Makers of wafer process tools need a wafer pedestal lift actuator. It hangs upright under a single-wafer vacuum chamber and raises the heated pedestal from the height where a robot hands over the wafer to the height where it is processed. A leak or a tilted wafer costs product, and each repair stops the tool.

The tool offers clean dry air at 0.55 to 0.69 MPa, a second air line that it vents at an emergency stop, and 24 V DC. It must be told when the pedestal is fully up and fully down. At a stop the pedestal must stay where it is, even with a supply line off.

We build vacuum equipment. We have turning, milling, grinding, sheet metal, welding and printing in house, and suppliers for castings, forgings, extrusions, mouldings, plating, drives and seals.

| Need | Target or limit |
|---|---|
| Volume; works cost | 200 a year; 2,400 euros |
| Stroke; time | 57 mm; 1 s |
| Payload | 5.5 kg |
| Drive thrust, each way, at lowest supply | 750 N |
| Life | 6 million strokes |
| Helium leak | under 1e-9 mbar l/s |
| Pedestal seat out of level, whole stroke | 1 mm per metre |
| Process height, adjustable in place | 0.5 mm up and down |
| Pedestal joint | up to 150 °C; 24 V, 10 A supplied through the lift |
| Depth below chamber | 600 mm |
| Mass without pedestal | 7 kg |
| Chamber underside | 77 mm opening in a recess 104 wide, 6 deep; six M5 on a 112 circle |
| Pedestal flange | DN40 CF, six M6 on 58.7; seat 171 mm above the underside when up |
| Chamber's guard | four M4 screws, 68 mm from the axis, 26 apart, 88 and 311 mm below the underside |

The designer's answer:

## Keeping air out of the chamber

The shaft moves 57 mm through a vacuum wall, 6 million times. A sliding seal would carry air in on the shaft's surface, so I want a metal bellows. Between the chamber and the pedestal flange there is room for 143 mm of it, so it must work over 57/143 = 40% of its length. A formed bellows takes roughly a quarter. I choose an edge-welded one, 63.5 mm outside and 44 inside, with vacuum outside and air inside.

Air inside can buckle a long bellows sideways. The limit is about 2π × rate / length. One capsule at 1.85 N/mm and 134 mm buckles at 0.87 bar, which is less than the atmosphere inside it. Two capsules of 67 mm and 3.7 N/mm, with a guided ring between them, stand 3.5 bar. There are 96 convolutions, so each moves 57/96 = 0.6 mm.

## What the drive must push

- Vacuum on the bellows' mean diameter of 53.75 mm: 2,270 mm² × 0.101 MPa = 230 N upward.
- Bellows spring, free at 129 mm: 43 × 1.85 = 80 N upward at the bottom, 14 × 1.85 = 26 N downward at the top.
- Pedestal: 5.5 × 9.81 = 54 N downward.

The worst case is pulling the pedestal down under vacuum, against 310 N less the weight. The 750 N in the brief covers it.

## Air or a motor

| Drive | For | Against |
|---|---|---|
| Servo, screw and brake | any height | motor, brake and drive electronics strain the 2,400 euros; only two heights are needed |
| Air cylinder | two hard stops, air already there | needs valves to hold it |

I take air. With a 20 mm rod on both sides, a 40 mm bore gives 942 mm² × 0.55 = 518 N, which is too little. A 50 mm bore gives 1,649 mm² × 0.55 = 907 N, or about 850 N after an estimated 55 N of seal friction. At 0.69 MPa the gross thrust is 1,138 N, and the structure is sized for about 1,130 N.

The cylinder could stand beside the shaft and save depth. With 60 mm between the axes, 1,130 N makes 68 Nm, or 520 N on each of two bearings 130 mm apart. In line there is no such moment, so the cylinder hangs under the shaft.

## Level, and no twist

Two PTFE-lined bearings sit at the ends of a 180 mm sleeve. Shaft play of 0.04 mm over their outer span of 172 mm tilts the pedestal by 0.23 mm per metre. The sleeve reaches 83 mm above the chamber's underside, inside the bellows. With all of it below, the lift would hang about 620 mm deep, over the limit.

The rod drives the carriage through a headed stud in a T-slot, with 1 mm of sideways freedom each way and 0.1 mm of end play. Errors of line between cylinder and sleeve therefore load the bearings only lightly, through friction in the slot and thrust slightly off their axis.

A welded bellows must not carry torque. An acetal slider on the carriage, 41.75 mm wide, runs in the frame's 42 mm window. The shaft has round necks for its set screws, not flats, so it is clamped at whatever angle the relaxed bellows gives it.

## Two heights and a safe stop

A threaded collar on the rear rod meets the rear cover at the top. It sets the process height from 1 mm lower to 2 mm higher, once the tail is off. Inside the tail this collar closes on the cover with up to 1,138 + 230 − 26 − 54 = 1,288 N under vacuum, and a tail that is only hand-tight would come off without a tool. An M3 screw through the tail into the cover's skirt therefore locks it. The tail has a slot for this screw, longer by the 1 mm pitch of the tail's thread, so that it meets the cover's hole within one turn of home. At the bottom the piston meets the same cover. Urethane washers cushion both.

Each port has a throttle and a pilot-operated check valve. When the tool vents the pilot line, both chambers are shut, even with the tubes off. A magnet on the piston works two reed switches through the aluminium barrel.

If the joint lets go under vacuum, a collar on the shaft catches the guide sleeve. The gap is 3 mm at the nominal upper height, and 1 mm with the stop set highest.

## Power through a moving shaft

The pedestal's leads run down the shaft's 14 mm bore, turn in a well in the carriage and end at terminals on the slider. One cable leaves on the far side in a free loop to an M12 plug on the barrel. The wires on this path are 1.5 mm². The chamber's earth strap fits on the safety collar's long set screw.

## Materials and processes at 200 a year

The mass limit decides the body. The aluminium frame is about 0.85 kg. In steel it would add 1.6 kg and take the lift past 7 kg.

At this volume I avoid casting tools. A simple extrusion die pays for the frame: a length of its profile weighs 5.2 kg and needs no milling round the ears, where a solid block of 115 × 89 × 231 mm weighs 6.4 kg. The four posts left between the windows carry 1,138 N at about 1.5 MPa where the bolt holes enter them.

| Pieces | Material | Process and what it asks |
|---|---|---|
| Frame | 6061 | extruded, turned, milled; windows cut straight through |
| Barrel | 6063 | extruded with bolt holes and switch slot; bored, honed |
| Bell mount, guide sleeve, covers, piston, safety collar | 6061 | turned; related seats in one chucking where possible |
| Carriage | 6061 | milled from block |
| Slider | acetal | milled from plate |
| Bellows flange, end flange | 316 | turned; thin lips for welding |
| Lift shaft | 316 | tube, turned and ground |
| Rods | C45, chromed | turned, ground |
| Joint stud, stop collar | 303 | turned, two flats |
| Rear plate | 304 | laser cut |
| Tail tube and cap | 304 | sawn tube with a milled slot, and turned cap, welded, polished |
| Magnet plate, plug bracket | 5052 | laser cut; the bracket bent once |

Bellows, bearings, bushes, seals, switches, valves, terminals and connectors are bought.

The end flange is 76 mm across, so that it passes the 77 mm opening. It is shrunk on the shaft, and its seat and face are turned in one chucking. Our lathe has no face-grooving tool, so the flank of its knife edge is milled and lapped.

## Assembly and service

1. Weld shaft, bellows and both flanges into one cartridge and leak-test it.
2. Close the cylinder with its snap rings and pressure-test it as a unit.
3. Bolt the cylinder to the frame. Slide the carriage in through the window onto the stud, and put in the safety collar.
4. Fit the sleeve to the bell mount and the bell to the frame, then lower the cartridge in.
5. Drop the leads down the shaft into the open well, draw them through the slider and fit it. Only then tighten the shaft clamp.
6. Fit valves, switches and plugs. Set the stop with the air off, screw on the tail and lock it, then set speed and switch points.

Before service, and before the tail comes off to set the height, the carriage must be locked and the trapped air then bled by hand at both ports. For setting the height, lower the lift before locking it: at the top the stop collar rests on the cover and can't be screwed further up.

## Check against the brief

| Target | Verdict |
|---|---|
| Stroke 57 mm | met at the nominal stop setting; 56 to 59 mm over the height adjustment |
| 1 s | to be tested; set at the throttles |
| Payload 5.5 kg | met; 54 N against 850 N |
| Thrust 750 N | met with 850 N at 0.55 MPa, if seal friction stays near the estimated 55 N; up to 157 N is allowed |
| 6 million strokes | to be tested; bellows specified for 7 million |
| Leak | to be tested on each cartridge; helium also permeates the rubber O-ring at the chamber, and the buyer must say whether the limit counts that |
| Level 1 mm/m | to be tested; bearing play gives 0.23, squareness adds to it |
| Height ±0.5 mm, in place | missed until the carriage can be locked for it; the stop collar itself gives −1 to +2 mm |
| 150 °C, 10 A | to be tested, above all the upper bearing; the lift senses no temperature, so the pedestal needs its own thermostat and cut-out |
| Depth 600 mm | met, 538 mm |
| Mass 7 kg | to be weighed; estimates run from 5.5 to 6.3 kg |
| Stay put at a stop | to be tested; trapped air gives a little and may leak past the piston ring. Once the pressures are even, only friction and its own weight hold the lowered lift against 310 − 54 = 256 N, so if it creeps it needs a rod lock |
| Up and down signals | met, two switches |
| Chamber, pedestal and guard fixings | met; six holes for M5 on 112 mm, and a flange of 103.97 mm whose land stands 6 mm into the 104 mm recess; six M6 on 58.7 mm, with the seat 171 mm up; guard screws 68 mm from the axis, 26 apart, 88 and 311 mm down; the end flange passes the opening with 0.5 mm a side |
| 2,400 euros | not costed; quotes and shop hours have to be added up before release; air drive, extrusions and bar stock serve it |

Trade-offs, the first of them open until the lift has its lock:

- There is no brake. With the chamber vented and the air bled, only weight and friction hold the lowered lift. With the pedestal off, the bellows may push it up. Before any air is bled, a service lock must therefore hold the carriage to the frame at whatever height it stands, against 1,138 + 310 = 1,448 N if only one chamber is empty; its place beside the chamber's guard has to be worked out.
- The bellows' rate and life rest on its supplier until tested.
- The knife edge needs hand lapping.
- The rear rod stops 1 mm short of the tail cap.

Open point, which the model below doesn't show yet:

- Carriage lock: missed, and no release without it. How it grips at any height has to be worked out along with its place.

design.py (build123d, millimetres) builds the pieces and their assembly, and ends with product, the parts list, where each made piece names the folder of its shop programs. Its other words: bodies: what moves as one, the first standing still; joins: how the copies of a body hold; joints: a tree, each at 0 in the pose drawn; stops: copies that meet at the end of a range; springs: their two ends; cables: drawn only; order: each copy with the way it comes from, and how far; show: about six seconds of the product at work; stands: false if it is held, hung or bolted down; mounted: what a wall, door or bench holds; part_of: the larger machine; in_place: wound, tied or threaded where it sits; carries: the load of its use; yearly: how many are made in a year; spec: the ratings, loads, sizes and flows of such a product; drives: what moves each axis; tools: tool points with their payload. Part 1 of 2:

FILE: design.py
"""Wafer pedestal lift actuator: an air cylinder that lifts a hollow shaft through a welded bellows."""

from math import cos, radians, sin, sqrt, tan

from build123d import *


# The lift's own axes: Z runs from the cylinder's front face toward the pedestal, X toward the ears, Y out of the top window.
# A name that ends in _z is a station on that axis, with the lift fully up.
stroke = 57
edge = 0.5  # chamfer on turned edges and seats
fine_edge = 0.3  # chamfer beside a narrow land
lead_in = 1  # chamfer where a seal, shaft or thread enters
slip = 0.03  # comes off a spigot's diameter
drill_point = 140
pitch = {3: 0.5, 4: 0.7, 5: 0.8, 6: 1, 10: 1.5, 12: 1.75}
clearance = {3: 3.4, 4: 4.5, 5: 5.5, 6: 6.6}
washer_t = {4: 0.8, 6: 1.6}
dowel_d, dowel_l, dowel_press, dowel_slip = 3, 10, 2.98, 3.03
dowel_depth = dowel_l / 2 + 1

# Frame
frame_d, frame_l = 89, 231
ear_d, ear_t, ear_offset, ear_blend, ear_root = 84, 8, 28, 12, 6
window_z, window_l, window_r = 9, 207, 5.5
side_window, top_window = 42, 40
bolt_pitch = 50  # four M6 on a square, as on a compact cylinder of 50 mm bore
bolts = [(i * bolt_pitch / 2, j * bolt_pitch / 2) for i, j in ((1, 1), (-1, 1), (-1, -1), (1, -1))]
tie_thread, bell_thread = 15, 12
pilot_d = 35  # takes the nose of the cylinder's front cover
collar_way_d, collar_way_l = 53, 21
spigot_d, spigot_l, spigot_play = 62, 4, 0.06  # H7/f7
cylinder_dowel, bell_dowel = (-32.5, 0), (37, 0)
bell_dowel_proud = 2.5  # the bell's spigot enters before this pin
bell_dowel_depth = dowel_l - bell_dowel_proud + 1
guard_angle, guard_thread = 18, 8  # M4 in each ear's rim, for the chamber's guard
bond_angle = 120  # M4 in the rear rim, for the frame's earth wire

# Bell mount
bell_l, bell_neck_d, bell_blend = 84, 93, 5
mount_d, mount_t, mount_pcd, mount_holes = 122, 11, 112, 6
seat_d, seat_depth = 104, 2
pocket_d, pocket_depth = 55, 9
relief_d, relief_l = 58, 56
hollow_d, hollow_from, hollow_to = 82, 19, 54
dowel_slot_l, dowel_slot_w, dowel_slot_depth = 5, 3.05, 4  # radial, so that the pin only clocks and the spigot centres
bell_grip, bell_counterbore = 15, 10.5
breather_d, breather_angles = 3.4, (45, 135, 225, 315)  # the bellows breathes through sleeve flange and bell
axis_height = mount_d / 2

# Guide sleeve with two linear plain bearings
sleeve_d, sleeve_seat_d, sleeve_seat_l, sleeve_bore = 38, 40, 17, 29
sleeve_below, sleeve_above = 86, 94
sleeve_step_d, sleeve_step_l = 41, 12  # larger than the seat: the sleeve goes in one way only
sleeve_flange_d, sleeve_flange_t, sleeve_pcd, sleeve_thread = 54, 5, 47, 8
guide_d, guide_l, guide_inset = 32, 42, 4
circlip_groove_d, circlip_groove_w, circlip_t = 33.7, 1.3, 1.2  # DIN 472, for a 32 bore
sleeve_z = frame_l + bell_l - seat_depth - pocket_depth

# Bellows and its two flanges
bellows_d, bellows_bore, bellows_l, convolutions, foil = 63.5, 44, 143, 48, 0.15  # two capsules of so many convolutions each
folds_drawn, fold_t = convolutions // 2, 2 * foil
lip_d, lip_t, lip_neck_d = 66, 1, 60  # flanges and bellows cuffs have equal lips, which are fused edge to edge
cuff_l, cuff_bore, cuff_pilot_l = 4, 54, 1.5  # a pilot centres each cuff on its flange
middle_d, middle_t, glide_d, glide_l, glide_play = 47, 0.4, 41.5, 20, 0.2  # a ring, welded between the capsules at their bore, glides on the guide sleeve
flute_d, flute_depth, flutes = 6, 1, 4  # air passes the ring through these
base_t, base_bore, lip_h = 8, 56, 3
base_recess_d, base_recess = 74, 4
base_pcd, base_thread, base_screws, base_dowel = 96, 6, (30, 150, 270), 90
chamber_ring, chamber_land_d = (80, 3.5), 81  # round the chamber's 77 opening
chamber_rebate = 2.7  # the vacuum draws the ring against the land; the groove has no outer wall, so that it can be turned
base_z = frame_l + bell_l - seat_depth
bellows_z = base_z + base_t + lip_h
end_d, end_t, end_hub_l = 76, 12, 7
shaft_hub_d, shaft_hub_l = 28, 9
socket_recess_d, socket_sink = 34, 6
socket_pcd, socket_screws, socket_thread = 25, (105, 255), 5  # the socket fits at one angle to the bolt circle only
pedestal_pcd, pedestal_holes, pedestal_thread = 58.7, 6, 8  # DN40 CF bolt pattern, M6
gasket_d, gasket_sink = 48.3, 0.6  # recess for the DN40 CF copper gasket, which is crushed once and comes with each pedestal
knife_d, knife_angle, knife_land, knife_relief = 41.9, 20, 0.2, 1.5  # DN40 CF knife edge
knife_root = 0.75  # the lathe has no face-grooving tool: the flank is ball-milled and lapped, and this radius stays at its foot
end_z = bellows_z + bellows_l
end_l = end_hub_l + end_t

# Carriage, slider and terminals
carriage_z, carriage_l = 73, 115
carriage_far, carriage_face, carriage_low, carriage_top = -14, 31, -19, 14
clamp_l, clamp_far, clamp_top = 30, -20, 19
slit_w, cross_slit_w, cross_slit_to = 3, 2, 12
ledge_l, ledge_face, ledge_top, ledge_back, ledge_r = 20, 38, 8, 20, 5.5
pinch_x, pinch_sink, pinch_counterbore, pinch_l = -14, 6, 9, 25
pinch_zs, key_z = (167, 181), 181
wire_z, wire_hole = 170, 9
tee_lip, tee_w, tee_h, tee_neck = 6, 22, 6.1, 12  # the floating joint's T-slot
well_y, well_z, well_l, well_w, well_r, well_floor = -4, 127.5, 51, 24, 7.5, -5  # room behind the terminals
drop_l, channel_w, channel_floor = 11, 12, 15  # the leads drop out of the shaft's end into the well, and rise under the slider to its hole
gland_y, gland_z = -7, 139
slider_t, slider_play, slider_chamfer = 8, 0.25, 2
slider_z, slider_l = carriage_z + ledge_l, carriage_l - ledge_l
slider_screws, slider_thread = [(y, z) for z in (97.5, 183.5) for y in (-10, 10)], 8.5
slider_dowel = (-12, 163)
terminal_y, terminal_z, terminal_l, terminal_w, terminal_t = -7, 127, 42, 16, 6
pole_pitch, terminal_screw_pitch, pin_hole = 14, 33, 6
pole_t, pin_l = 1.5, 14

# Lift shaft and safety collar
shaft_size, shaft_d, shaft_bore = 20, 19.96, 14
shaft_spigot_d, shaft_shrink = 18, 0.03  # shrunk into the end flange, whose seat and face are turned in one chucking
shaft_spigot_l = shaft_hub_l + end_l - socket_sink
shaft_neck_d, key_neck_w, collar_neck_w = 18, 5.5, 6.5  # the set screws stand in round necks, so that the shaft is clamped at the angle that the slack bellows gives it
socket_d, socket_l, socket_flange_t = 13.5, 10, 2
shaft_z = carriage_z + carriage_l - clamp_l
shaft_l = end_z + end_l - socket_sink - shaft_z
collar_d, collar_l, collar_hub_d, collar_hub_l = 52, 27, 40, 12
collar_z = carriage_z + carriage_l
collar_screw_z = collar_z + collar_hub_l / 2
shaft_necks = [(z - shaft_z - w / 2, z - shaft_z + w / 2) for z, w in ((key_z, key_neck_w), (collar_screw_z, collar_neck_w))]
earth_stud_l, earth_seat = 35, 34.6

# Cylinder barrel
barrel_l, bore = 132, 50
lobe_r, barrel_flat, barrel_round, lobe_blend = 7, 57, 61, 3
rail_w, rail_top, rail_mouth, rail_slot, rail_floor, rail_lip = 10, 34.5, 3.4, 6, 30, 2
boss_w, boss_top = 19, 38  # carries the ports
cover_flange_d, cover_flange_t, cover_sink = 55, 2.5, 4
snap_groove_d, snap_groove_w, snap_t, snap_w = 56.2, 1.6, 1.5, 2.3  # snap ring SB 55: keeps each cover in the barrel without the tie bolts
cover_seat = cover_sink + cover_flange_t
port_zs, port_passage = (-17, -118), 3
port_d, port_pitch, port_core, port_thread, port_drilled = 9.728, 0.907, 8.8, 7, 9.5  # G1/8
port_seat_d, port_seat_depth = 18, 0.5  # spot face for the stud's seal, 15 across or more by ISO 16030
port_x = port_seat_depth - boss_top
bracket_zs, bracket_thread = (-67, -78), 8.5

# Cylinder covers
cover_play, cover_neck_d, rod_way = 0.06, 36, 20.4
front_nose, front_l, rear_nose, rear_l, cover_plug = 3, 30, 5, 14, 12
cover_ring, cover_groove_d, cover_groove_w, cover_groove_at = (46.5, 2), 46.8, 2.7, 8.1
rod_ring, rod_groove_d, rod_groove_w, rod_groove_at = (19.5, 2.5), 24.2, 3.3, -1.8
bush_d, bush_press, front_bush_l, rear_bush_l = 23, 0.04, 20, 10  # ISO 3547: pressing closes the bore by as much, to 20 H9
skirt_l, skirt_bore = 12, 38  # the rear cover's skirt, on which the tail is screwed
drag_ring, drag_groove_d, drag_groove_w, drag_groove_at = (45, 1.5), 45.8, 2, -6.5  # keeps the hand-tight tail from shaking loose
keyway_w, keyway_floor, keyway_r = 6, 20.5, 1.5  # the rear plate's tongue lies in it and keeps the cover from turning with the tail

# Piston, rods and stops
piston_d, piston_l, piston_z = 49.4, 22, -57
piston_ring, piston_groove_d, piston_groove_w, piston_groove_at = (44.5, 3), 44.8, 4, 15
band_t, band_w, band_at = 2, 6, 7
magnet_d, magnet_bore, magnet_t, magnet_plate_t = 48, 36, 5, 2
rod_d, rod_chrome = 19.92, 0.01  # as ground; 19.94 once chromed, which leaves 0.06 in the pressed bushes
rod_end_z, rod_flats, rod_flats_l, rod_thread = 66, 17, 5, 16
stem_d, stem_l, stem_thread_l, stem_relief_d = 14, 28, 12, 9.4
stem_ring, stem_groove_d, stem_groove_w, stem_groove_at = (11.3, 1.5), 11.6, 2, 8
relief_w = 3
rear_rod_z, rear_thread_l, rear_relief_d, rear_tap = -161, 18, 13.8, 22
stem_seat_l = 5  # centres the rear rod on the front rod's stem
stop_thread, stop_pitch = 16, 1.5  # sets the upper stop from 1 lower to 2 higher
key_af, key_depth = 8, 8
bumper_d, bumper_bore, bumper_t = 34, 19.4, 2
stop_d, stop_l, stop_flats, stop_flats_l, stop_recess_d, stop_recess = 34, 12, 30, 7, 20.5, 4
stop_z = -barrel_l - rear_nose - bumper_t - stop_l
stud_d, stud_head_t, stud_neck_d, stud_foot_t, stud_thread_l, stud_relief_d = 20, 6, 10, 6, 11, 7.7

# Tail
plate_t = 4
plate_hole, tongue_play = 48.4, 0.3
tail_d, tail_wall, tail_l = 50, 1.5, 84
tail_thread, tail_pitch, tail_thread_l = 48, 1, 11  # greased, hand-tight and locked by a screw: the tail comes off for setting the upper stop
tail_mouth_d, tail_mouth_l = 48.2, 3  # slides over the drag ring
tail_screw_l, tail_screw_at = 6, -9  # M3 into the rear cover's skirt; the tail's slot for it is a pitch longer, so that they meet within a turn
cap_t, cap_round, cap_spigot_l, vent_d = 2.5, 2, 1, 3
tail_z = -barrel_l - plate_t - tail_l

# Reed switches, and the bracket for the pedestal's supply plug
switch_zs, switch_l, switch_h, switch_ear_t, switch_lead = (-50, -127), 26, 8, 4, 6.5
bracket_t, bracket_low, bracket_top, bracket_reach = 3, -39, 7, 57
bracket_corner_l, bracket_corner_h = 37, 25
bracket_z, bracket_l = -95, 34
plug_x, plug_y = -82, -26  # a cable socket 20 across passes the rear valve with 12 to spare
plug_d, plug_flat, plug_play, plug_nut_t = 16, 7, 0.3, 3  # M16 x 1.5 with a flat, in a D-hole
plug_neck_l, plug_nose_l, plug_boot_l = 8, 10, 26  # IEC 61076-2-111: the whole M12 x 1 nose stands clear of the nut
supply_d, supply_core_d = 5.2, 2.1  # high-flex cable, 2 x 1.5 mm2, with thin ETFE insulation
harness_heading, plug_at, plug_h = 219, 68, 10


class Drilled(BasePartObject):
    """A blind hole that ends in the drill's point."""

    def __init__(self, d, depth):
        point = d / 2 / tan(radians(drill_point / 2))
        tool = Solid.make_cylinder(d / 2, depth, -Plane.XY) + Solid.make_cone(d / 2, 0, point, (-Plane.XY).offset(depth))
        super().__init__(tool, mode=Mode.SUBTRACT)


def drilled_for(size, depth):
    """How deep the tap drill goes under a thread."""
    return depth + 2 * pitch[size]


def tapped(size, depth):
    """A blind metric thread at the current places."""
    Hole(size / 2, depth)
    Drilled(size - pitch[size], drilled_for(size, depth))


def half_section(outside, inside=()):
    """A turned piece: steps of (diameter, from, to) along Z, less the steps of its bore."""
    with BuildSketch(Plane.XZ) as section:
        for steps, mode in ((outside, Mode.ADD), (inside, Mode.SUBTRACT)):
            for d, start, end in steps:
                with Locations((0, min(start, end))):
                    Rectangle(d / 2, abs(end - start), align=Align.MIN, mode=mode)
    return section.sketch


def rims(builder, *wanted):
    """The round edges about Z at these (diameter, height)."""
    return [e for e in builder.edges().filter_by(GeomType.CIRCLE) for d, z in wanted if abs(e.radius - d / 2) < 1e-3 and (e.arc_center - Vector(0, 0, z)).length < 1e-3]


def polar(diameter, angle):
    return diameter / 2 * cos(radians(angle)), diameter / 2 * sin(radians(angle))


def facing(at, outward):
    """A place on a face, with its Z along the face's normal."""
    return Location(Plane(origin=at, z_dir=outward))


BASE = (Align.CENTER, Align.CENTER, Align.MIN)
HUNG = (Align.CENTER, Align.CENTER, Align.MAX)
rim_holes = [((ear_offset + polar(ear_d, a)[0], polar(ear_d, a)[1], z), (*polar(2, a), 0)) for z in (ear_t / 2, frame_l - ear_t / 2) for a in (guard_angle, -guard_angle)]
rim_holes.append(((*polar(frame_d, bond_angle), ear_t / 2), (*polar(2, bond_angle), 0)))


def ear_outline():
    """The frame's end: its round body, drawn out to one side."""
    with BuildSketch() as outline:
        Circle(frame_d / 2)
        with Locations((ear_offset, 0)):
            Circle(ear_d / 2)
        fillet(outline.vertices().filter_by(lambda v: abs(v.Y) > 1), ear_blend)
    return outline.sketch


def make_frame():
    spool_d = 2 * ear_offset + ear_d + 2
    with BuildPart() as frame:
        revolve(half_section([(frame_d, 0, frame_l), (spool_d, 0, ear_t), (spool_d, frame_l - ear_t, frame_l)]), Axis.Z)
        fillet(rims(frame, (frame_d, ear_t), (frame_d, frame_l - ear_t)), ear_root)
        extrude(ear_outline(), frame_l, mode=Mode.INTERSECT)
        for plane, width in ((Plane.YZ, side_window), (Plane.XZ, top_window)):
            with BuildSketch(plane), Locations((0, window_z + window_l / 2)):
                RectangleRounded(width, window_l, window_r)
            extrude(amount=frame_d, both=True, mode=Mode.SUBTRACT)
        with Locations(-Plane.XY):
            Hole(pilot_d / 2, window_z)
            with Locations(*bolts):
                tapped(6, tie_thread)
        with Locations(facing((*cylinder_dowel, 0), (0, 0, -1))):
            Drilled(dowel_press, dowel_depth)
        with Locations((*bell_dowel, frame_l)):
            Drilled(dowel_press, bell_dowel_depth)
        with Locations((0, 0, frame_l)):
            Hole(collar_way_d / 2, collar_way_l)
            Hole(spigot_d / 2, spigot_l + 1)
            with Locations(*bolts):
                tapped(6, bell_thread)
        with Locations(*[facing(*hole) for hole in rim_holes]):
            tapped(4, guard_thread)
        chamfer(rims(frame, (pilot_d, 0), (spigot_d, frame_l)), edge)
    return frame.part


def make_bell():
    floor = bell_l - seat_depth
    with BuildPart() as bell:
        Cone(frame_d / 2, bell_neck_d / 2, bell_l - mount_t, align=BASE)
        revolve(half_section([(mount_d, bell_l - mount_t, bell_l), (spigot_d - spigot_play, -spigot_l, 0)]), Axis.Z)
        fillet(rims(bell, (bell_neck_d, bell_l - mount_t)), bell_blend)
        inside = [(relief_d, -spigot_l, relief_l), (hollow_d, hollow_from, hollow_to), (sleeve_seat_d, relief_l, floor), (pocket_d, floor - pocket_depth, floor), (seat_d, floor, bell_l)]
        revolve(half_section(inside), Axis.Z, mode=Mode.SUBTRACT)
        chamfer(rims(bell, (mount_d, bell_l), (mount_d, bell_l - mount_t), (spigot_d - spigot_play, -spigot_l), (seat_d, bell_l), (sleeve_seat_d, floor - pocket_depth)), edge)
        with Locations((0, 0, bell_l)), PolarLocations(mount_pcd / 2, mount_holes):
            Hole(clearance[5] / 2)
        with Locations((0, 0, floor)):
            with Locations(*bolts):
                CounterBoreHole(clearance[6] / 2, bell_counterbore / 2, floor - bell_grip)
            with Locations(*[polar(base_pcd, a) for a in base_screws]):
                tapped(3, base_thread)
            with Locations(polar(base_pcd, base_dowel)):
                Drilled(dowel_press, dowel_depth)
        with Locations((0, 0, floor - pocket_depth)), PolarLocations(sleeve_pcd / 2, 4):
            tapped(3, sleeve_thread)
        with Locations(*[(*polar(sleeve_pcd, a), floor) for a in breather_angles]):
            Hole(breather_d / 2, floor - relief_l)
        with BuildSketch(), Locations(bell_dowel):
            SlotOverall(dowel_slot_l, dowel_slot_w)
        extrude(amount=dowel_slot_depth, mode=Mode.SUBTRACT)
    return bell.part


def make_guide_sleeve():
    outside = [(sleeve_d, -sleeve_below, sleeve_above), (sleeve_seat_d - slip, -sleeve_seat_l, 0), (sleeve_flange_d, 0, sleeve_flange_t), (sleeve_step_d, sleeve_flange_t, sleeve_flange_t + sleeve_step_l)]
    inside = [(sleeve_bore, -sleeve_below, sleeve_above)]
    for end, way in ((-sleeve_below, 1), (sleeve_above, -1)):
        inside += [(guide_d, end, end + way * (guide_inset + guide_l)), (circlip_groove_d, end + way * (guide_inset - circlip_groove_w), end + way * guide_inset)]
    with BuildPart() as sleeve:
        revolve(half_section(outside, inside), Axis.Z)
        chamfer(rims(sleeve, *[(d, z) for d in (sleeve_d, guide_d) for z in (-sleeve_below, sleeve_above)], (sleeve_flange_d, 0), (sleeve_flange_d, sleeve_flange_t)), edge)
        chamfer(rims(sleeve, (sleeve_seat_d - slip, -sleeve_seat_l)), edge)
        with PolarLocations(sleeve_pcd / 2, 4):
            Hole(clearance[3] / 2)
        with Locations(*[polar(sleeve_pcd, a) for a in breather_angles]):
            Hole(breather_d / 2)
    return sleeve.part


def make_bellows_flange():
    floor, top = base_t - chamber_rebate, base_t + lip_h
    outside = [(seat_d - slip, 0, floor), (chamber_land_d, floor, base_t), (lip_neck_d, base_t, top), (lip_d, top - lip_t, top)]
    with BuildPart() as flange:
        revolve(half_section(outside, [(base_bore, 0, top), (base_recess_d, 0, base_recess)]), Axis.Z)
        chamfer(rims(flange, (seat_d - slip, 0), (seat_d - slip, floor), (base_recess_d, 0)), edge)
        chamfer(rims(flange, (chamber_land_d, base_t), (base_bore, top)), fine_edge)
        with Locations(*[polar(base_pcd, a) for a in base_screws]):
            Hole(clearance[3] / 2)
        with Locations(polar(base_pcd, base_dowel)):
            Hole(dowel_slip / 2)
    return flange.part


def make_end_flange():
    tip, wall, floor = end_l - gasket_sink, gasket_d / 2, end_l - socket_sink
    foot = tip - (wall - knife_d / 2) * tan(radians(knife_angle))
    outside = [(shaft_hub_d, -shaft_hub_l, 0), (cuff_bore - slip, -cuff_pilot_l, 0), (lip_d, 0, lip_t), (lip_neck_d, lip_t, end_hub_l), (end_d, end_hub_l, end_l)]
    inside = [(shaft_spigot_d, -shaft_hub_l, end_l), (socket_recess_d, floor, end_l), (knife_d - 2 * knife_land, end_l - knife_relief, end_l), (gasket_d, tip, end_l)]
    with BuildPart() as flange:
        revolve(half_section(outside, inside), Axis.Z)
        chamfer(rims(flange, (end_d, end_hub_l), (end_d, end_l)), lead_in)
        chamfer(rims(flange, (shaft_hub_d, -shaft_hub_l), (socket_recess_d, end_l - knife_relief)), edge)
        chamfer(rims(flange, (shaft_spigot_d, -shaft_hub_l), (cuff_bore - slip, -cuff_pilot_l)), fine_edge)
        with BuildSketch(Plane.XZ) as flank:
            Polygon((knife_d / 2, tip), (wall, foot), (wall, end_l), (knife_d / 2, end_l), align=None)
            fillet(flank.vertices().sort_by(Axis.Y)[0], knife_root)
        revolve(axis=Axis.Z, mode=Mode.SUBTRACT)
        with Locations((0, 0, end_l)), PolarLocations(pedestal_pcd / 2, pedestal_holes):
            tapped(6, pedestal_thread)
        with Locations(*[(*polar(socket_pcd, a), floor) for a in socket_screws]):
            tapped(3, socket_thread)
    return flange.part


def make_lift_shaft():
    shoulder, spigot = shaft_l - shaft_spigot_l, shaft_spigot_d + shaft_shrink
    with BuildPart() as shaft:
        revolve(half_section([(shaft_d, 0, shoulder), (spigot, shoulder, shaft_l)], [(shaft_bore, 0, shaft_l)]), Axis.Z)
        for neck in shaft_necks:
            revolve(half_section([(shaft_size, *neck)], [(shaft_neck_d, *neck)]), Axis.Z, mode=Mode.SUBTRACT)
        chamfer(rims(shaft, (shaft_d, 0)), lead_in)
        chamfer(rims(shaft, (shaft_bore, 0), (shaft_bore, shaft_l)), edge)
        chamfer(rims(shaft, (spigot, shaft_l), *[(shaft_d, z) for neck in shaft_necks for z in neck]), fine_edge)
    return shaft.part


def make_safety_collar():
    with BuildPart() as collar:
        revolve(half_section([(collar_hub_d, 0, collar_hub_l), (collar_d, collar_hub_l, collar_l)], [(shaft_size, 0, collar_l)]), Axis.Z)
        chamfer(rims(collar, (collar_d, collar_hub_l), (collar_d, collar_l), (shaft_size, collar_l)), lead_in)
        chamfer(rims(collar, (collar_hub_d, 0)), edge)
        with BuildSketch(Plane.XZ), Locations((0, collar_hub_l / 2)):
            Circle(6 / 2)
        extrude(amount=-collar_hub_d, mode=Mode.SUBTRACT)
    return collar.part


def make_carriage():
    clamp = carriage_l - clamp_l
    near_face, far_face = (Plane(origin=(x, 0, -carriage_z), x_dir=(0, 1, 0), z_dir=(1, 0, 0)) for x in (carriage_face, carriage_far))
    with BuildPart() as carriage:
        with Locations((carriage_far, carriage_low, 0)):
            Box(carriage_face - carriage_far, carriage_top - carriage_low, carriage_l, align=Align.MIN)
            Box(ledge_face - carriage_far, carriage_top - carriage_low, ledge_l, align=Align.MIN)
        with Locations((clamp_far, carriage_low, clamp)):
            Box(carriage_face - clamp_far, clamp_top - carriage_low, clamp_l, align=Align.MIN)
        with BuildSketch(Plane.ZX.offset(ledge_top)), Locations((ledge_l, ledge_back)):
            RectangleRounded(2 * ledge_l, 2 * ledge_l, ledge_r, align=(Align.MAX, Align.MIN))
        extrude(amount=carriage_top, mode=Mode.SUBTRACT)
        # seat of the lift shaft; one slit parts the jaws, the other frees them from the seat's floor
        with Locations((0, 0, carriage_l)):
            Hole(shaft_size / 2, clamp_l)
        chamfer(rims(carriage, (shaft_size, carriage_l)), edge)
        with Locations((clamp_far, 0, clamp)):
            Box(-clamp_far, slit_w, clamp_l, align=(Align.MIN, Align.CENTER, Align.MIN), mode=Mode.SUBTRACT)
            Box(cross_slit_to - clamp_far, clamp_top - carriage_low, cross_slit_w, align=(Align.MIN, Align.CENTER, Align.MIN), mode=Mode.SUBTRACT)
        with Locations(*[facing((pinch_x, clamp_top, z - carriage_z), (0, 1, 0)) for z in pinch_zs]):
            CounterBoreHole(clearance[5] / 2, pinch_counterbore / 2, pinch_sink, clamp_top)
            tapped(5, pinch_sink + pinch_l + 1)
        with Locations(facing((0, clamp_top, key_z - carriage_z), (0, 1, 0))):
            Hole(5 / 2, clamp_top)
        # T-slot of the floating joint, open to the far side
        for width, start, height in ((tee_neck, 0, tee_lip), (tee_w, tee_lip, tee_h)):
            with BuildSketch(Plane.XY.offset(start)):
                SlotCenterPoint((carriage_far, 0), (0, 0), width)
            extrude(amount=height, mode=Mode.SUBTRACT)
        # ways for the wires, and what holds the slider
        with BuildSketch(near_face), Locations((well_y, well_z)):
            RectangleRounded(well_w, well_l, well_r)
        extrude(amount=well_floor - carriage_face, mode=Mode.SUBTRACT)
        with BuildSketch(near_face):
            SlotCenterPoint((0, well_z + well_l / 2), (0, wire_z), channel_w)
        extrude(amount=channel_floor - carriage_face, mode=Mode.SUBTRACT)
        with Locations((0, 0, clamp)):
            Hole(shaft_bore / 2, drop_l)
        with BuildSketch(far_face), Locations((gland_y, gland_z)):
            Circle(12 / 2)
        extrude(amount=well_floor - carriage_far, mode=Mode.SUBTRACT)
        with Locations(near_face):
            with Locations(*slider_screws):
                tapped(4, slider_thread)
            with Locations(slider_dowel):
                Drilled(dowel_press, dowel_depth)
    return carriage.part


poles = [(terminal_y, terminal_z + way * pole_pitch / 2) for way in (1, -1)]
terminal_screws = [(terminal_y, terminal_z + way * terminal_screw_pitch / 2) for way in (1, -1)]


def make_slider():
    with BuildPart() as slider:
        with BuildSketch() as plan:
            Rectangle(side_window - slider_play, slider_l, align=(Align.CENTER, Align.MIN))
            chamfer(plan.vertices(), slider_chamfer)
        extrude(amount=slider_t)
        for d, places in ((clearance[4], slider_screws), (3, terminal_screws), (pin_hole, poles), (wire_hole, [(0, wire_z)]), (dowel_slip, [slider_dowel])):
            with Locations(*[(y, z - slider_z) for y, z in places]):
                Hole(d / 2)
    return slider.part


def make_joint_stud():
    head = carriage_z + tee_lip + (tee_h - stud_head_t) / 2 - rod_end_z
    outside = [(10, -stud_thread_l - relief_w, -relief_w), (stud_relief_d, -relief_w, 0), (stud_d, 0, stud_foot_t), (stud_neck_d, stud_foot_t, head), (stud_d, head, head + stud_head_t)]
    with BuildPart() as stud:
        revolve(half_section(outside), Axis.Z)
        chamfer(rims(stud, (10, -stud_thread_l - relief_w)), lead_in)
        chamfer(rims(stud, (stud_d, head + stud_head_t)), edge)
        with GridLocations(0, rod_flats + stud_d, 1, 2):
            Box(stud_d, stud_d, stud_foot_t, align=BASE, mode=Mode.SUBTRACT)
    return stud.part


def lobed_outline():
    """The cylinder's square, with a lobe round each tie bolt."""
    with BuildSketch() as outline:
        Rectangle(barrel_flat, barrel_flat)
        with Locations(*bolts):
            Circle(lobe_r)
        fillet(outline.vertices().filter_by(lambda v: abs(max(abs(v.X), abs(v.Y)) - barrel_flat / 2) < 1e-3), lobe_blend)
        Circle(barrel_round / 2)
        with Locations(*bolts):
            Circle(clearance[6] / 2, mode=Mode.SUBTRACT)
    return outline.sketch


def barrel_section():
    """The extrusion: lobed square, switch rail with its T-slot, and port boss."""
    with BuildSketch() as section:
        add(lobed_outline())
        Rectangle(rail_top, rail_w, align=(Align.MIN, Align.CENTER))
        Rectangle(boss_top, boss_w, align=(Align.MAX, Align.CENTER))
        fillet(section.vertices().group_by(Axis.X)[0], lobe_blend)
        with Locations((rail_floor, 0)):
            Rectangle(rail_top - rail_lip - rail_floor, rail_slot, align=(Align.MIN, Align.CENTER), mode=Mode.SUBTRACT)
            Rectangle(rail_top, rail_mouth, align=(Align.MIN, Align.CENTER), mode=Mode.SUBTRACT)
    return section.sketch


def make_barrel():
    with BuildPart() as barrel:
        extrude(barrel_section(), -barrel_l)
        inside = [(bore, -barrel_l, 0)]
        for end, way in ((0, -1), (-barrel_l, 1)):
            inside += [(cover_flange_d, end, end + way * cover_seat), (snap_groove_d, end + way * (cover_sink - snap_groove_w), end + way * cover_sink)]
        revolve(half_section(inside), Axis.Z, mode=Mode.SUBTRACT)
        chamfer(rims(barrel, (bore, -cover_seat), (bore, cover_seat - barrel_l)), lead_in)
        with Locations(*[facing((port_x, 0, z), (-1, 0, 0)) for z in port_zs]):
            Cylinder(port_seat_d / 2, port_seat_depth, align=BASE, mode=Mode.SUBTRACT)
            Hole(port_d / 2, port_thread)
            Drilled(port_core, port_drilled)
            Hole(port_passage / 2, boss_top)
        with Locations(*[facing((-boss_top, 0, z), (-1, 0, 0)) for z in bracket_zs]):
            tapped(4, bracket_thread)
        with Locations(cylinder_dowel):
            Drilled(dowel_slip, dowel_depth)
    return barrel.part


def cover(nose, length, bush_l, recess=()):
    """A cylinder cover, with Z into the barrel; nose and recess are the steps of its outer end. Air reaches the piston round its neck."""
    land_d, (nose_d, end, _) = bore - cover_play, nose[0]
    outside = [*nose, (cover_flange_d - 0.2, cover_sink, cover_seat), (land_d, cover_seat, cover_plug), (cover_neck_d, cover_plug, length)]
    inside = [*recess, (rod_way, end, length), (bush_d, length - bush_l, length), (rod_groove_d, rod_groove_at, rod_groove_at + rod_groove_w)]
    with BuildPart() as part:
        revolve(half_section(outside, inside), Axis.Z)
        groove = cover_groove_at, cover_groove_at + cover_groove_w
        revolve(half_section([(bore, *groove)], [(cover_groove_d, *groove)]), Axis.Z, mode=Mode.SUBTRACT)
        chamfer(rims(part, (nose_d, end), (land_d, cover_plug), (cover_neck_d, length), (bush_d, length)), edge)
    return part.part


def make_front_cover():
    return cover([(pilot_d - slip, -front_nose, cover_sink)], front_l, front_bush_l)


def keyway(play=0):
    """The rear cover's keyway, on the far side; with play, the rear plate's tongue."""
    with BuildSketch() as outline, Locations((-keyway_floor - play, 0)):
        RectangleRounded(keyway_w, keyway_w - play, keyway_r, align=(Align.MAX, Align.CENTER))
    return outline.sketch


def make_rear_cover():
    skirt = [(tail_thread, -skirt_l, drag_groove_at), (drag_groove_d, drag_groove_at, drag_groove_at + drag_groove_w), (tail_thread, drag_groove_at + drag_groove_w, cover_sink)]
    with BuildPart() as part:
        add(cover(skirt, rear_l, rear_bush_l, [(skirt_bore, -skirt_l, -rear_nose)]))
        with BuildSketch(Plane.XY.offset(-skirt_l)):
            add(keyway())
        extrude(amount=skirt_l + edge, mode=Mode.SUBTRACT)
        with Locations(facing((0, tail_thread / 2, tail_screw_at), (0, 1, 0))):
            tapped(3, tail_screw_l)
    return part.part


def make_piston():
    with BuildPart() as piston:
        revolve(half_section([(magnet_bore - 0.2, 0, magnet_t), (piston_d, magnet_t, piston_l)], [(stem_d, 0, piston_l)]), Axis.Z)
        for d, start, width in ((piston_groove_d, piston_groove_at, piston_groove_w), (bore - 2 * band_t - cover_play, band_at, band_w)):
            revolve(half_section([(bore, start, start + width)], [(d, start, start + width)]), Axis.Z, mode=Mode.SUBTRACT)
        chamfer(rims(piston, (magnet_bore - 0.2, 0), (piston_d, piston_l), (stem_d, piston_l)), edge)
    return piston.part


def make_magnet_plate():
    with BuildPart() as plate:
        Cylinder(magnet_d / 2, magnet_plate_t, align=BASE)
        Hole(stem_d / 2 + 0.15)
    return plate.part


front_rod_l = rod_end_z - piston_z - piston_l
stem_end = stem_l + relief_w + stem_thread_l
rear_rod_l = piston_z - magnet_plate_t - rear_rod_z


def make_front_rod():
    outside = [(rod_d, 0, front_rod_l), (stem_d - slip, -stem_groove_at, 0), (stem_groove_d, -stem_groove_at - stem_groove_w, -stem_groove_at), (stem_d - slip, -stem_l, -stem_groove_at - stem_groove_w)]
    outside += [(stem_relief_d, -stem_l - relief_w, -stem_l), (12, -stem_end, -stem_l - relief_w)]
    with BuildPart() as rod:
        revolve(half_section(outside), Axis.Z)
        chamfer(rims(rod, (12, -stem_end), (rod_d, front_rod_l)), lead_in)
        chamfer(rims(rod, (stem_d - slip, -stem_l)), edge)
        with Locations((0, 0, front_rod_l)):
            tapped(10, rod_thread)
            with GridLocations(0, rod_flats + shaft_size, 1, 2):
                Box(shaft_size, shaft_size, rod_flats_l, align=HUNG, mode=Mode.SUBTRACT)
    return rod.part


def make_rear_rod():
    shoulder = rear_thread_l + relief_w
    with BuildPart() as rod:
        revolve(half_section([(stop_thread, 0, rear_thread_l), (rear_relief_d, rear_thread_l, shoulder), (rod_d, shoulder, rear_rod_l)]), Axis.Z)
        chamfer(rims(rod, (stop_thread, 0), (rod_d, shoulder)), lead_in)
        with Locations((0, 0, rear_rod_l)):
            tapped(12, rear_tap)
            Hole(stem_d / 2, stem_seat_l)
        chamfer(rims(rod, (stem_d, rear_rod_l)), edge)
        with BuildSketch():
            RegularPolygon(key_af / 2, 6, major_radius=False)
        extrude(amount=key_depth, mode=Mode.SUBTRACT)
        with Locations(-Plane.XY):
            Drilled(key_af, key_depth + 2)
    return rod.part


def make_stop_collar():
    with BuildPart() as collar:
        revolve(half_section([(stop_d, 0, stop_l)], [(stop_thread, 0, stop_l), (stop_recess_d, stop_l - stop_recess, stop_l)]), Axis.Z)
        chamfer(rims(collar, (stop_d, 0), (stop_d, stop_l), (stop_recess_d, stop_l)), edge)
        with GridLocations(0, stop_flats + stop_d, 1, 2):
            Box(stop_d, stop_d, stop_flats_l, align=BASE, mode=Mode.SUBTRACT)
    return collar.part


def make_rear_plate():
    with BuildPart() as plate:
        extrude(lobed_outline(), plate_t)
        Hole(plate_hole / 2)
        extrude(keyway(tongue_play), plate_t)
    return plate.part


def make_tail_tube():
    with BuildPart() as tube:
        Cylinder(tail_d / 2, tail_l, align=BASE)
        Hole(tail_d / 2 - tail_wall)
        with Locations((0, 0, tail_l)):
            Hole(tail_thread / 2, tail_thread_l)
            Hole(tail_mouth_d / 2, tail_mouth_l)
        chamfer(rims(tube, (tail_mouth_d, tail_l)), fine_edge)
        with BuildSketch(Plane.XZ), Locations((0, tail_l + plate_t + tail_screw_at + tail_pitch / 2)):
            SlotOverall(clearance[3] + tail_pitch, clearance[3], rotation=90)
        extrude(amount=-tail_d, mode=Mode.SUBTRACT)
    return tube.part


def make_tail_cap():
    with BuildPart() as cap:
        revolve(half_section([(tail_d, -cap_t, 0), (tail_d - 2 * tail_wall - 0.4, 0, cap_spigot_l)], [(vent_d, -cap_t, cap_spigot_l)]), Axis.Z)
        fillet(rims(cap, (tail_d, -cap_t)), cap_round)
    return cap.part


def plug_section(play=0):
    """The supply plug's neck, with its flat; with play, the hole for it."""
    with BuildSketch() as outline:
        Circle((plug_d + play) / 2)
        with Locations((0, plug_flat + play / 2)):
            Rectangle(plug_d, plug_d, align=(Align.CENTER, Align.MIN), mode=Mode.SUBTRACT)
    return outline.sketch


def make_plug_bracket():
    with BuildPart() as bracket:
        with BuildSketch(Plane.XZ.offset(-bracket_top)) as angle:
            Rectangle(bracket_t, bracket_l, align=(Align.MAX, Align.MIN))
            Rectangle(bracket_reach, bracket_t, align=(Align.MAX, Align.MIN))
            fillet(angle.vertices().sort_by_distance((0, 0))[0], 2 * bracket_t)
            fillet(angle.vertices().sort_by_distance((-bracket_t, bracket_t))[0], bracket_t)
        extrude(amount=bracket_top - bracket_low)
        with BuildSketch():
            with Locations((-bracket_reach, bracket_top)):
                Polygon((0, 0), (0, -bracket_corner_h), (bracket_corner_l, 0), align=None)
            with Locations((plug_x + boss_top, plug_y)):
                add(plug_section(plug_play))
        extrude(amount=bracket_t, mode=Mode.SUBTRACT)
        with Locations(*[facing((0, 0, z - bracket_z), (1, 0, 0)) for z in bracket_zs]):
            Hole(clearance[4] / 2, bracket_t)
    return bracket.part


# Bought parts


def make_cap_screw(size, length):
    head, key = {3: (5.5, 2.5), 4: (7, 3), 5: (8.5, 4), 6: (10, 5)}[size]
    with BuildPart() as screw:
        revolve(half_section([(size, -length, 0), (head, 0, size)]), Axis.Z)
        chamfer(rims(screw, (size, -length), (head, size)), size / 11)
        with BuildSketch(Plane.XY.offset(size)):
            RegularPolygon(key / 2, 6, major_radius=False)
        extrude(amount=-0.55 * size, mode=Mode.SUBTRACT)
    return screw.part


def make_pan_screw(length):
    with BuildPart() as screw:
        revolve(half_section([(3, -length, 0), (5.6, 0, 2.4)]), Axis.Z)
        fillet(rims(screw, (5.6, 2.4)), 1.3)
        chamfer(rims(screw, (3, -length)), 0.35)
        with Locations((0, 0, 2.4)), PolarLocations(0, 2, angular_range=180):
            Box(2.9, 0.7, 1.4, align=HUNG, mode=Mode.SUBTRACT)
    return screw.part


def make_set_screw(size, length):
    with BuildPart() as screw:
        Cylinder(size / 2, length, align=HUNG)
        chamfer(rims(screw, (size, -length)), 0.6)
        with BuildSketch():
            RegularPolygon(size / 4, 6, major_radius=False)
        extrude(amount=-0.75 * size, mode=Mode.SUBTRACT)
    return screw.part


def make_nut(size, across, height):
    with BuildPart() as nut:
        Cylinder(across / sqrt(3), height, align=BASE)
        chamfer(nut.edges().filter_by(GeomType.CIRCLE), across / 14)
        with BuildSketch():
            RegularPolygon(across / 2, 6, major_radius=False)
        extrude(amount=height, mode=Mode.INTERSECT)
        Hole(size / 2)
    return nut.part


def make_ring(outside, inside, height):
    """A washer, bush, bumper, magnet or sleeve."""
    with BuildPart() as ring:
        Cylinder(outside / 2, height, align=BASE)
        Hole(inside / 2)
    return ring.part


def make_wear_band():
    with BuildPart() as band:
        Cylinder((bore - cover_play) / 2, band_w - 0.2, align=BASE)
        Hole((bore - cover_play) / 2 - band_t)
        Box(bore, 2, band_w, align=(Align.MIN, Align.CENTER, Align.MIN), mode=Mode.SUBTRACT)
    return band.part


def make_o_ring(inside, cord):
    with BuildPart() as ring:
        Torus((inside + cord) / 2, cord / 2)
    return ring.part


def make_dowel():
    with BuildPart() as dowel:
        Cylinder(dowel_d / 2, dowel_l, align=BASE)
        chamfer(dowel.edges().filter_by(GeomType.CIRCLE), 0.3)
    return dowel.part


def make_circlip():
    with BuildPart() as clip:
        with BuildSketch():
            Circle(circlip_groove_d / 2)
            with Locations((0.7, 0)):
                Circle(circlip_groove_d / 2 - 2.5, mode=Mode.SUBTRACT)
            with Locations((13.7, 5), (13.7, -5)):
                Circle(2.2)
                Circle(1, mode=Mode.SUBTRACT)
            Rectangle(guide_d, 6, align=(Align.MIN, Align.CENTER), mode=Mode.SUBTRACT)
        extrude(amount=circlip_t)
    return clip.part


def make_snap_ring():
    with BuildPart() as ring:
        Cylinder(snap_groove_d / 2, snap_t, align=BASE)
        Hole(snap_groove_d / 2 - snap_w)
        Box(snap_groove_d, 7, snap_t, align=(Align.MIN, Align.CENTER, Align.MIN), mode=Mode.SUBTRACT)
    return ring.part


def make_bellows():
    """Two capsules, between a cuff at each end and the guide ring in the middle."""
    capsule_l = (bellows_l - middle_t) / 2 - cuff_l
    step = (capsule_l - fold_t) / (2 * folds_drawn + 1)
    folds = [((bellows_bore if k % 2 else bellows_d) / 2, fold_t / 2 + k * step) for k in range(2 * folds_drawn + 2)]
    bead = fold_t / step * (bellows_d - bellows_bore) / 4
    outer = [(r + (2 * bead if k % 2 else 0), z) for k, (r, z) in enumerate(folds)]
    inner = [(r - (0 if k % 2 else 2 * bead), z) for k, (r, z) in enumerate(folds)]
    middle = cuff_l + capsule_l, cuff_l + capsule_l + middle_t
    glide, glide_bore = (middle[1] - glide_l, middle[1]), sleeve_d + glide_play
    cuffs = [(base_bore - slip, -cuff_pilot_l, 0)]
    for end, way in ((0, 1), (bellows_l, -1)):
        cuffs += [(lip_d, end, end + way * lip_t), (lip_neck_d, end, end + way * cuff_l), (bellows_d, end + way * (cuff_l - lip_t), end + way * cuff_l)]
    with BuildPart() as bellows:
        with BuildSketch(Plane.XZ), Locations((0, cuff_l)):
            Polygon((inner[0][0], 0), (outer[0][0], 0), *outer, (outer[-1][0], capsule_l), (inner[-1][0], capsule_l), *inner[::-1], align=None)
        mirror(revolve(axis=Axis.Z), Plane.XY.offset(bellows_l / 2))
        revolve(half_section(cuffs, [(cuff_bore, -cuff_pilot_l, bellows_l)]), Axis.Z)
        revolve(half_section([(middle_d, *middle), (glide_d, *glide)], [(glide_bore, *glide)]), Axis.Z)
        with Locations((0, 0, glide[0])), PolarLocations((glide_bore - flute_d) / 2 + flute_depth, flutes):
            Cylinder(flute_d / 2, glide_l, align=BASE, mode=Mode.SUBTRACT)
    return bellows.part


def make_reed_switch():
    with BuildPart() as switch:
        with BuildSketch() as plan:
            Polygon((-3, 4), (-10, 4), (-10, 4 - switch_l), (0, 4 - switch_l), (0, -5), (-3, -5), align=None)
            fillet(plan.vertices().filter_by(lambda v: v.X < -9 or v.Y < -10), 1)
        extrude(amount=switch_h)
        with Locations((0, -0.5)):
            Box(7, 9, switch_ear_t, align=BASE)
        Hole(clearance[3] / 2)
        with Locations((-switch_lead, 0, switch_h)):
            Cone(3, 2.4, 2, align=BASE)
    return switch.part


def make_square_nut():
    with BuildPart() as nut:
        Box(5.5, 5.5, 1.8, align=HUNG)
        Hole(3 / 2)
    return nut.part


def make_flow_control():
    """A throttle over a pilot-operated check valve; the lower elbow takes the 6 mm tube, the upper the 4 mm pilot tube."""
    with BuildPart() as valve:
        revolve(half_section([(port_d, -5.5, 0), (14, 3, 22), (4, 22, 25), (7, 25, 27)]), Axis.Z)
        for across, start, height in ((12, 0, 3), (7, 22, 2)):
            with BuildSketch(Plane.XY.offset(start)):
                RegularPolygon(across / 2, 6, major_radius=False)
            extrude(amount=height)
        for height, d, length, tube in ((9, 11, 22, 6), (18, 8, 20, 4)):
            with BuildSketch(Plane.YZ), Locations((0, height)):
                Circle(d / 2)
            extrude(amount=length)
            with Locations(facing((length, 0, height), (1, 0, 0))):
                Hole(tube / 2, 12)
        with Locations(facing((22, 0, 9), (1, 0, 0))):
            Hole(port_passage / 2, 22)
        with Locations((0, 0, -5.5)):
            Cylinder(2, 17, align=BASE, mode=Mode.SUBTRACT)
    return valve.part


def make_terminal_block():
    with BuildPart() as block:
        Box(terminal_w, terminal_l, terminal_t / 2, align=BASE)
        Box(terminal_w, 2 * pole_pitch - 2, terminal_t, align=BASE)
        Box(terminal_w, 2, 2 * terminal_t + 1, align=BASE)
        with GridLocations(0, terminal_screw_pitch, 1, 2):
            Hole(clearance[3] / 2)
        with GridLocations(0, pole_pitch, 1, 2):
            Hole(5 / 2)
    return block.part


def make_terminal_pole():
    with BuildPart() as pole:
        Box(12, 10, pole_t, align=BASE)
        revolve(half_section([(5, -terminal_t, 0), (5.8, -terminal_t - 1.5, -terminal_t), (3, -terminal_t - pin_l, -terminal_t)]), Axis.Z)
        with Locations((0, 0, pole_t)):
            Hole(3 / 2, 7)
    return pole.part


def make_ring_lug():
    with BuildPart() as lug:
        with BuildSketch():
            Circle(3.2)
            Rectangle(7, 4, align=(Align.MIN, Align.CENTER))
            Circle(1.6, mode=Mode.SUBTRACT)
        extrude(amount=0.8)
        with BuildSketch(Plane.YZ.offset(6)), Locations((0, 2.7)):
            Circle(2.7)
        extrude(amount=9)
        with Locations(facing((15, 0, 2.7), (1, 0, 0))):
            Hole(1.7, 7)
    return lug.part


def make_grommet():
    with BuildPart() as grommet:
        revolve(half_section([(wire_hole + 0.2, -slider_t, 0), (12, 0, 1.5)], [(7.6, -slider_t, 1.5)]), Axis.Z)
        fillet(rims(grommet, (7.6, 1.5), (12, 1.5)), 0.9)
    return grommet.part


def make_gland():
    with BuildPart() as gland:
        revolve(half_section([(12, -8, 7), (16.7, 5.5, 22)]), Axis.Z)
        chamfer(rims(gland, (16.7, 22)), 4.5, 2.35)
        with BuildSketch():
            RegularPolygon(7.5, 6, major_radius=False)
        extrude(amount=3.5)
        Hole(supply_d / 2)
    return gland.part


def make_pedestal_socket():
    """Its flange is relieved over the shaft's weld."""
    with BuildPart() as socket:
        revolve(half_section([(socket_recess_d - 0.4, 0, socket_flange_t)], [(shaft_spigot_d + 3, 0, 0.7)]), Axis.Z)
        revolve(half_section([(socket_d, -socket_l, socket_sink)]), Axis.Z)
        with GridLocations(0, 5, 1, 2):
            Hole(1)
        with Locations(*[polar(socket_pcd, a) for a in socket_screws]):
            Hole(clearance[3] / 2)
        with Locations((socket_d / 2, 0, socket_flange_t)):
            Box(4, 2, socket_sink, align=BASE, mode=Mode.SUBTRACT)
    return socket.part


def make_panel_plug():
    mouth = -plug_neck_l - plug_nose_l
    with BuildPart() as plug:
        revolve(half_section([(12, mouth, 0), (15, 3, 12)], [(9, mouth, mouth + 8)]), Axis.Z)
        extrude(plug_section(), -plug_neck_l)
        with BuildSketch():
            RegularPolygon(19 / 2, 6, major_radius=False, rotation=30)
        extrude(amount=3)
        with Locations((0, 0, 12)):
            Cone(6, 4, plug_boot_l - 12, align=BASE)
        with Locations((0, 0, plug_boot_l)):
            Hole(supply_d / 2, plug_boot_l - 9)
        with Locations((0, 0, mouth + 8)), GridLocations(4, 0, 2, 1):
            Cylinder(0.75, 6, align=HUNG)
        with Locations((0, 4.2, mouth + 8)):
            Box(1.5, 1.6, 7, align=HUNG)
    return plug.part


def make_switch_plug():
    with BuildPart() as plug:
        Box(20, 16, plug_h, align=(Align.MIN, Align.CENTER, Align.MIN))
        with Locations((20, 0, plug_h / 2)), GridLocations(0, 3.9, 1, 4):
            Box(11, 3.2, 6, align=(Align.MIN, Align.CENTER, Align.CENTER))
        with BuildSketch(Plane.XY.offset(2)):
            Polygon((3, 8), (6, 8), (6, 9), (28, 9), (28, 8.2), (31, 9.4), (31, 10.2), (3, 10.2), align=None)
            mirror(about=Plane.XZ)
        extrude(amount=plug_h - 4)
        with Locations((2, 0, plug_h)), GridLocations(0, 3.9, 1, 3):
            Box(18, 1, 0.8, align=(Align.MIN, Align.CENTER, Align.CENTER), mode=Mode.SUBTRACT)
        with BuildSketch(Plane.YZ), Locations((0, plug_h / 2)), GridLocations(3.9, 0, 4, 1):
            Circle(1.2)
        extrude(amount=31, mode=Mode.SUBTRACT)
    return plug.part


def make_cable_tie():
    with BuildPart() as tie:
        Cylinder(5.2, 2.6)
        with Locations((0, 6.2)):
            Box(4, 3.6, 4)
        Hole(4.2)
    return tie.part


LIFT = Location(Plane(origin=(0, 0, axis_height), x_dir=(0, -1, 0), z_dir=(-1, 0, 0)))
FLIP = Rot(180, 0, 0)
UP, DOWN, NEAR, FAR, TOP = [-1, 0, 0], [1, 0, 0], [0, -1, 0], [0, 1, 0], [0, 0, 1]


def on(z, x=0, y=0):
    return LIFT * Pos(x, y, z)


def near(x, y, z):
    return LIFT * Location(Plane(origin=(x, y, z), x_dir=(0, 1, 0), z_dir=(1, 0, 0)))


def far(x, y, z):
    return near(x, y, z) * FLIP


def top(x, y, z):
    return LIFT * Location(Plane(origin=(x, y, z), x_dir=(1, 0, 0), z_dir=(0, 1, 0)))


def spot(place, x=0, y=0, z=0):
    return [round(v, 2) for v in (place * Pos(x, y, z)).position]


def cable(d, finish, body, points, start=None, end=None):
    """A cable through points on one body, smooth between its two end directions."""
    ways = [(Vector(b) - Vector(p)).normalized() + (Vector(p) - Vector(a)).normalized() for a, p, b in zip(points, points[1:], points[2:])]
    ways = [Vector(start or Vector(points[1]) - Vector(points[0])), *ways, Vector(end or Vector(points[-1]) - Vector(points[-2]))]
    return {"d": d, "finish": finish, "through": [[body, list(p), [round(v, 3) for v in way.normalized()]] for p, way in zip(points, ways)]}

slider_face = carriage_face + slider_t
lug_x = slider_face + terminal_t + pole_t
lugs = [near(lug_x, *pole) * Rot(0, 0, angle) for pole, angle in zip(poles, (150, -40))]
switches = [near(rail_top, 0, z) * Rot(0, 0, turn) for z, turn in zip(switch_zs, (0, 180))]
gland = far(carriage_far, gland_y, gland_z)
panel_plug = on(bracket_z + bracket_t, plug_x, plug_y)
harness = Pos(64, -104, 5.2) * Rot(0, 0, harness_heading) * Location(Plane.YZ)
ties = [Location(Plane(origin=(71, -87, 10), x_dir=(1, 0, 0), z_dir=(0, -3, -1))), harness]
switch_plug = Pos(64, -104, 0) * Rot(0, 0, harness_heading) * Pos(plug_at, 0, 0)

if __name__ == "__main__":
    frame, bell, guide_sleeve, barrel = make_frame(), make_bell(), make_guide_sleeve(), make_barrel()
    dowel, circlip, guide_bearing = make_dowel(), make_circlip(), make_ring(guide_d, shaft_size, guide_l)
    tie_bolt, washer_m6, washer_m4 = make_cap_screw(6, 150), make_ring(12, 6.4, washer_t[6]), make_ring(9, 4.3, washer_t[4])
    bell_screw, sleeve_screw, flange_screw = make_cap_screw(6, 25), make_cap_screw(3, 12), make_pan_screw(10)
    pinch_screw, slider_screw, bracket_screw = make_cap_screw(5, pinch_l), make_cap_screw(4, 16), make_cap_screw(4, 10)
    block_screw, switch_screw, lug_screw, socket_screw = make_pan_screw(10), make_pan_screw(8), make_pan_screw(6), make_pan_screw(6)
    cover_o_ring, rod_o_ring, bumper = make_o_ring(*cover_ring), make_o_ring(*rod_ring), make_ring(bumper_d, bumper_bore, bumper_t)
    reed_switch, square_nut, flow_control = make_reed_switch(), make_square_nut(), make_flow_control()
    terminal_pole, ring_lug, cable_tie = make_terminal_pole(), make_ring_lug(), make_cable_tie()
    covers = [on(0) * FLIP, on(-barrel_l)]
    sleeve_ends = [on(sleeve_z - sleeve_below), on(sleeve_z + sleeve_above) * FLIP]
    bolt_seat = -barrel_l - plate_t
    earth_nut, snap_ring = make_nut(6, 10, 5.2), make_snap_ring()
    assembly = Compound(children=[
        on(0) * frame,  # Frame-1
        on(frame_l) * bell,  # Bell mount-1
        *[on(frame_l + bell_grip, *xy) * bell_screw for xy in bolts],  # Bell screw
        on(-dowel_l / 2, *cylinder_dowel) * dowel,  # Dowel-1
        on(frame_l + bell_dowel_proud - dowel_l, *bell_dowel) * dowel,  # Dowel-2
        on(base_z - dowel_l / 2, *polar(base_pcd, base_dowel)) * dowel,  # Dowel-3
        near(carriage_face - dowel_l / 2, *slider_dowel) * dowel,  # Dowel-4
        on(sleeve_z) * guide_sleeve,  # Guide sleeve-1
        *[end * Pos(0, 0, guide_inset) * guide_bearing for end in sleeve_ends],  # Guide bearing
        *[end * Pos(0, 0, guide_inset - circlip_t) * circlip for end in sleeve_ends],  # Circlip
        *[on(sleeve_z + sleeve_flange_t, *polar(sleeve_pcd, a)) * sleeve_screw for a in range(0, 360, 90)],  # Sleeve screw
        on(base_z) * make_bellows_flange(),  # Bellows flange-1
        *[on(base_z + base_t - chamber_rebate, *polar(base_pcd, a)) * flange_screw for a in base_screws],  # Flange screw
        on(base_z + base_t - chamber_rebate + chamber_ring[1] / 2) * make_o_ring(*chamber_ring),  # Chamber O-ring-1
        on(bellows_z) * make_bellows(),  # Bellows-1
        on(end_z) * make_end_flange(),  # End flange-1
        on(shaft_z) * make_lift_shaft(),  # Lift shaft-1
        on(shaft_z + shaft_l) * make_pedestal_socket(),  # Pedestal socket-1
        *[on(shaft_z + shaft_l + socket_flange_t, *polar(socket_pcd, a)) * socket_screw for a in socket_screws],  # Socket screw
        on(collar_z) * make_safety_collar(),  # Safety collar-1
        top(0, shaft_neck_d / 2 + earth_stud_l, collar_screw_z) * make_set_screw(6, earth_stud_l),  # Collar screw-1
        *[top(0, earth_seat + k * washer_t[6], collar_screw_z) * washer_m6 for k in (0, 1)],  # Earth washer
        top(0, earth_seat, collar_screw_z) * FLIP * earth_nut,  # Earth nut-1
        top(0, earth_seat + 2 * washer_t[6], collar_screw_z) * earth_nut,  # Earth nut-2
        on(carriage_z) * make_carriage(),  # Carriage-1
        *[top(pinch_x, clamp_top - pinch_sink, z) * pinch_screw for z in pinch_zs],  # Pinch screw
        top(0, shaft_neck_d / 2 + 10, key_z) * make_set_screw(5, 10),  # Key screw-1
        near(carriage_face, 0, slider_z) * make_slider(),  # Slider-1
        *[near(slider_face, *yz) * washer_m4 for yz in slider_screws],  # Slider washer
        *[near(slider_face + washer_t[4], *yz) * slider_screw for yz in slider_screws],  # Slider screw
        near(slider_face, 0, wire_z) * make_grommet(),  # Grommet-1
        near(slider_face, terminal_y, terminal_z) * make_terminal_block(),  # Terminal block-1
        *[near(slider_face + terminal_t, *yz) * terminal_pole for yz in poles],  # Terminal pole
        *[near(slider_face + terminal_t / 2, *yz) * block_screw for yz in terminal_screws],  # Terminal block screw
        lugs[0] * ring_lug,  # Red lug-1
        lugs[1] * ring_lug,  # Black lug-1
        *[near(lug_x + 0.8, *yz) * lug_screw for yz in poles],  # Lug screw
        gland * make_gland(),  # Cable gland-1
        on(rod_end_z) * make_joint_stud(),  # Joint stud-1
        on(0) * barrel,  # Barrel-1
        covers[0] * make_front_cover(),  # Front cover-1
        covers[1] * make_rear_cover(),  # Rear cover-1
        *[place * Pos(0, 0, cover_sink - snap_t) * snap_ring for place in covers],  # Snap ring
        covers[0] * Pos(0, 0, front_l - front_bush_l) * make_ring(bush_d + bush_press, shaft_size + bush_press, front_bush_l),  # Front bush-1
        covers[1] * Pos(0, 0, rear_l - rear_bush_l) * make_ring(bush_d + bush_press, shaft_size + bush_press, rear_bush_l),  # Rear bush-1
        *[place * Pos(0, 0, cover_groove_at + cover_groove_w / 2) * cover_o_ring for place in covers],  # Cover O-ring
        *[place * Pos(0, 0, rod_groove_at + rod_groove_w / 2) * rod_o_ring for place in covers],  # Rod O-ring
        on(piston_z) * make_piston(),  # Piston-1
        on(piston_z + piston_groove_at + piston_groove_w / 2) * make_o_ring(*piston_ring),  # Piston O-ring-1
        on(piston_z + band_at + 0.1) * make_wear_band(),  # Wear band-1
        on(piston_z) * make_ring(magnet_d, magnet_bore, magnet_t),  # Magnet-1
        on(piston_z - magnet_plate_t) * make_magnet_plate(),  # Magnet plate-1
        on(piston_z + piston_l) * make_front_rod(),  # Front rod-1
        on(piston_z + piston_l - stem_groove_at - stem_groove_w / 2) * make_o_ring(*stem_ring),  # Stem O-ring-1
        on(rear_rod_z) * make_rear_rod(),  # Rear rod-1
        *[on(z) * bumper for z in (piston_z + piston_l, piston_z - magnet_plate_t - bumper_t, stop_z + stop_l)],  # Bumper
        on(stop_z) * make_stop_collar(),  # Stop collar-1
        on(stop_z - 8) * make_nut(stop_thread, 24, 8),  # Lock nut-1
        on(bolt_seat) * make_rear_plate(),  # Rear plate-1
        covers[1] * Pos(0, 0, drag_groove_at + drag_groove_w / 2) * make_o_ring(*drag_ring),  # Drag ring-1
        on(tail_z) * make_tail_tube(),  # Tail tube-1
        on(tail_z) * make_tail_cap(),  # Tail cap-1
        top(0, tail_d / 2, tail_screw_at - barrel_l) * make_pan_screw(tail_screw_l),  # Tail screw-1
        *[on(bolt_seat, *xy) * FLIP * washer_m6 for xy in bolts],  # Tie washer
        *[on(bolt_seat - washer_t[6], *xy) * FLIP * tie_bolt for xy in bolts],  # Tie bolt
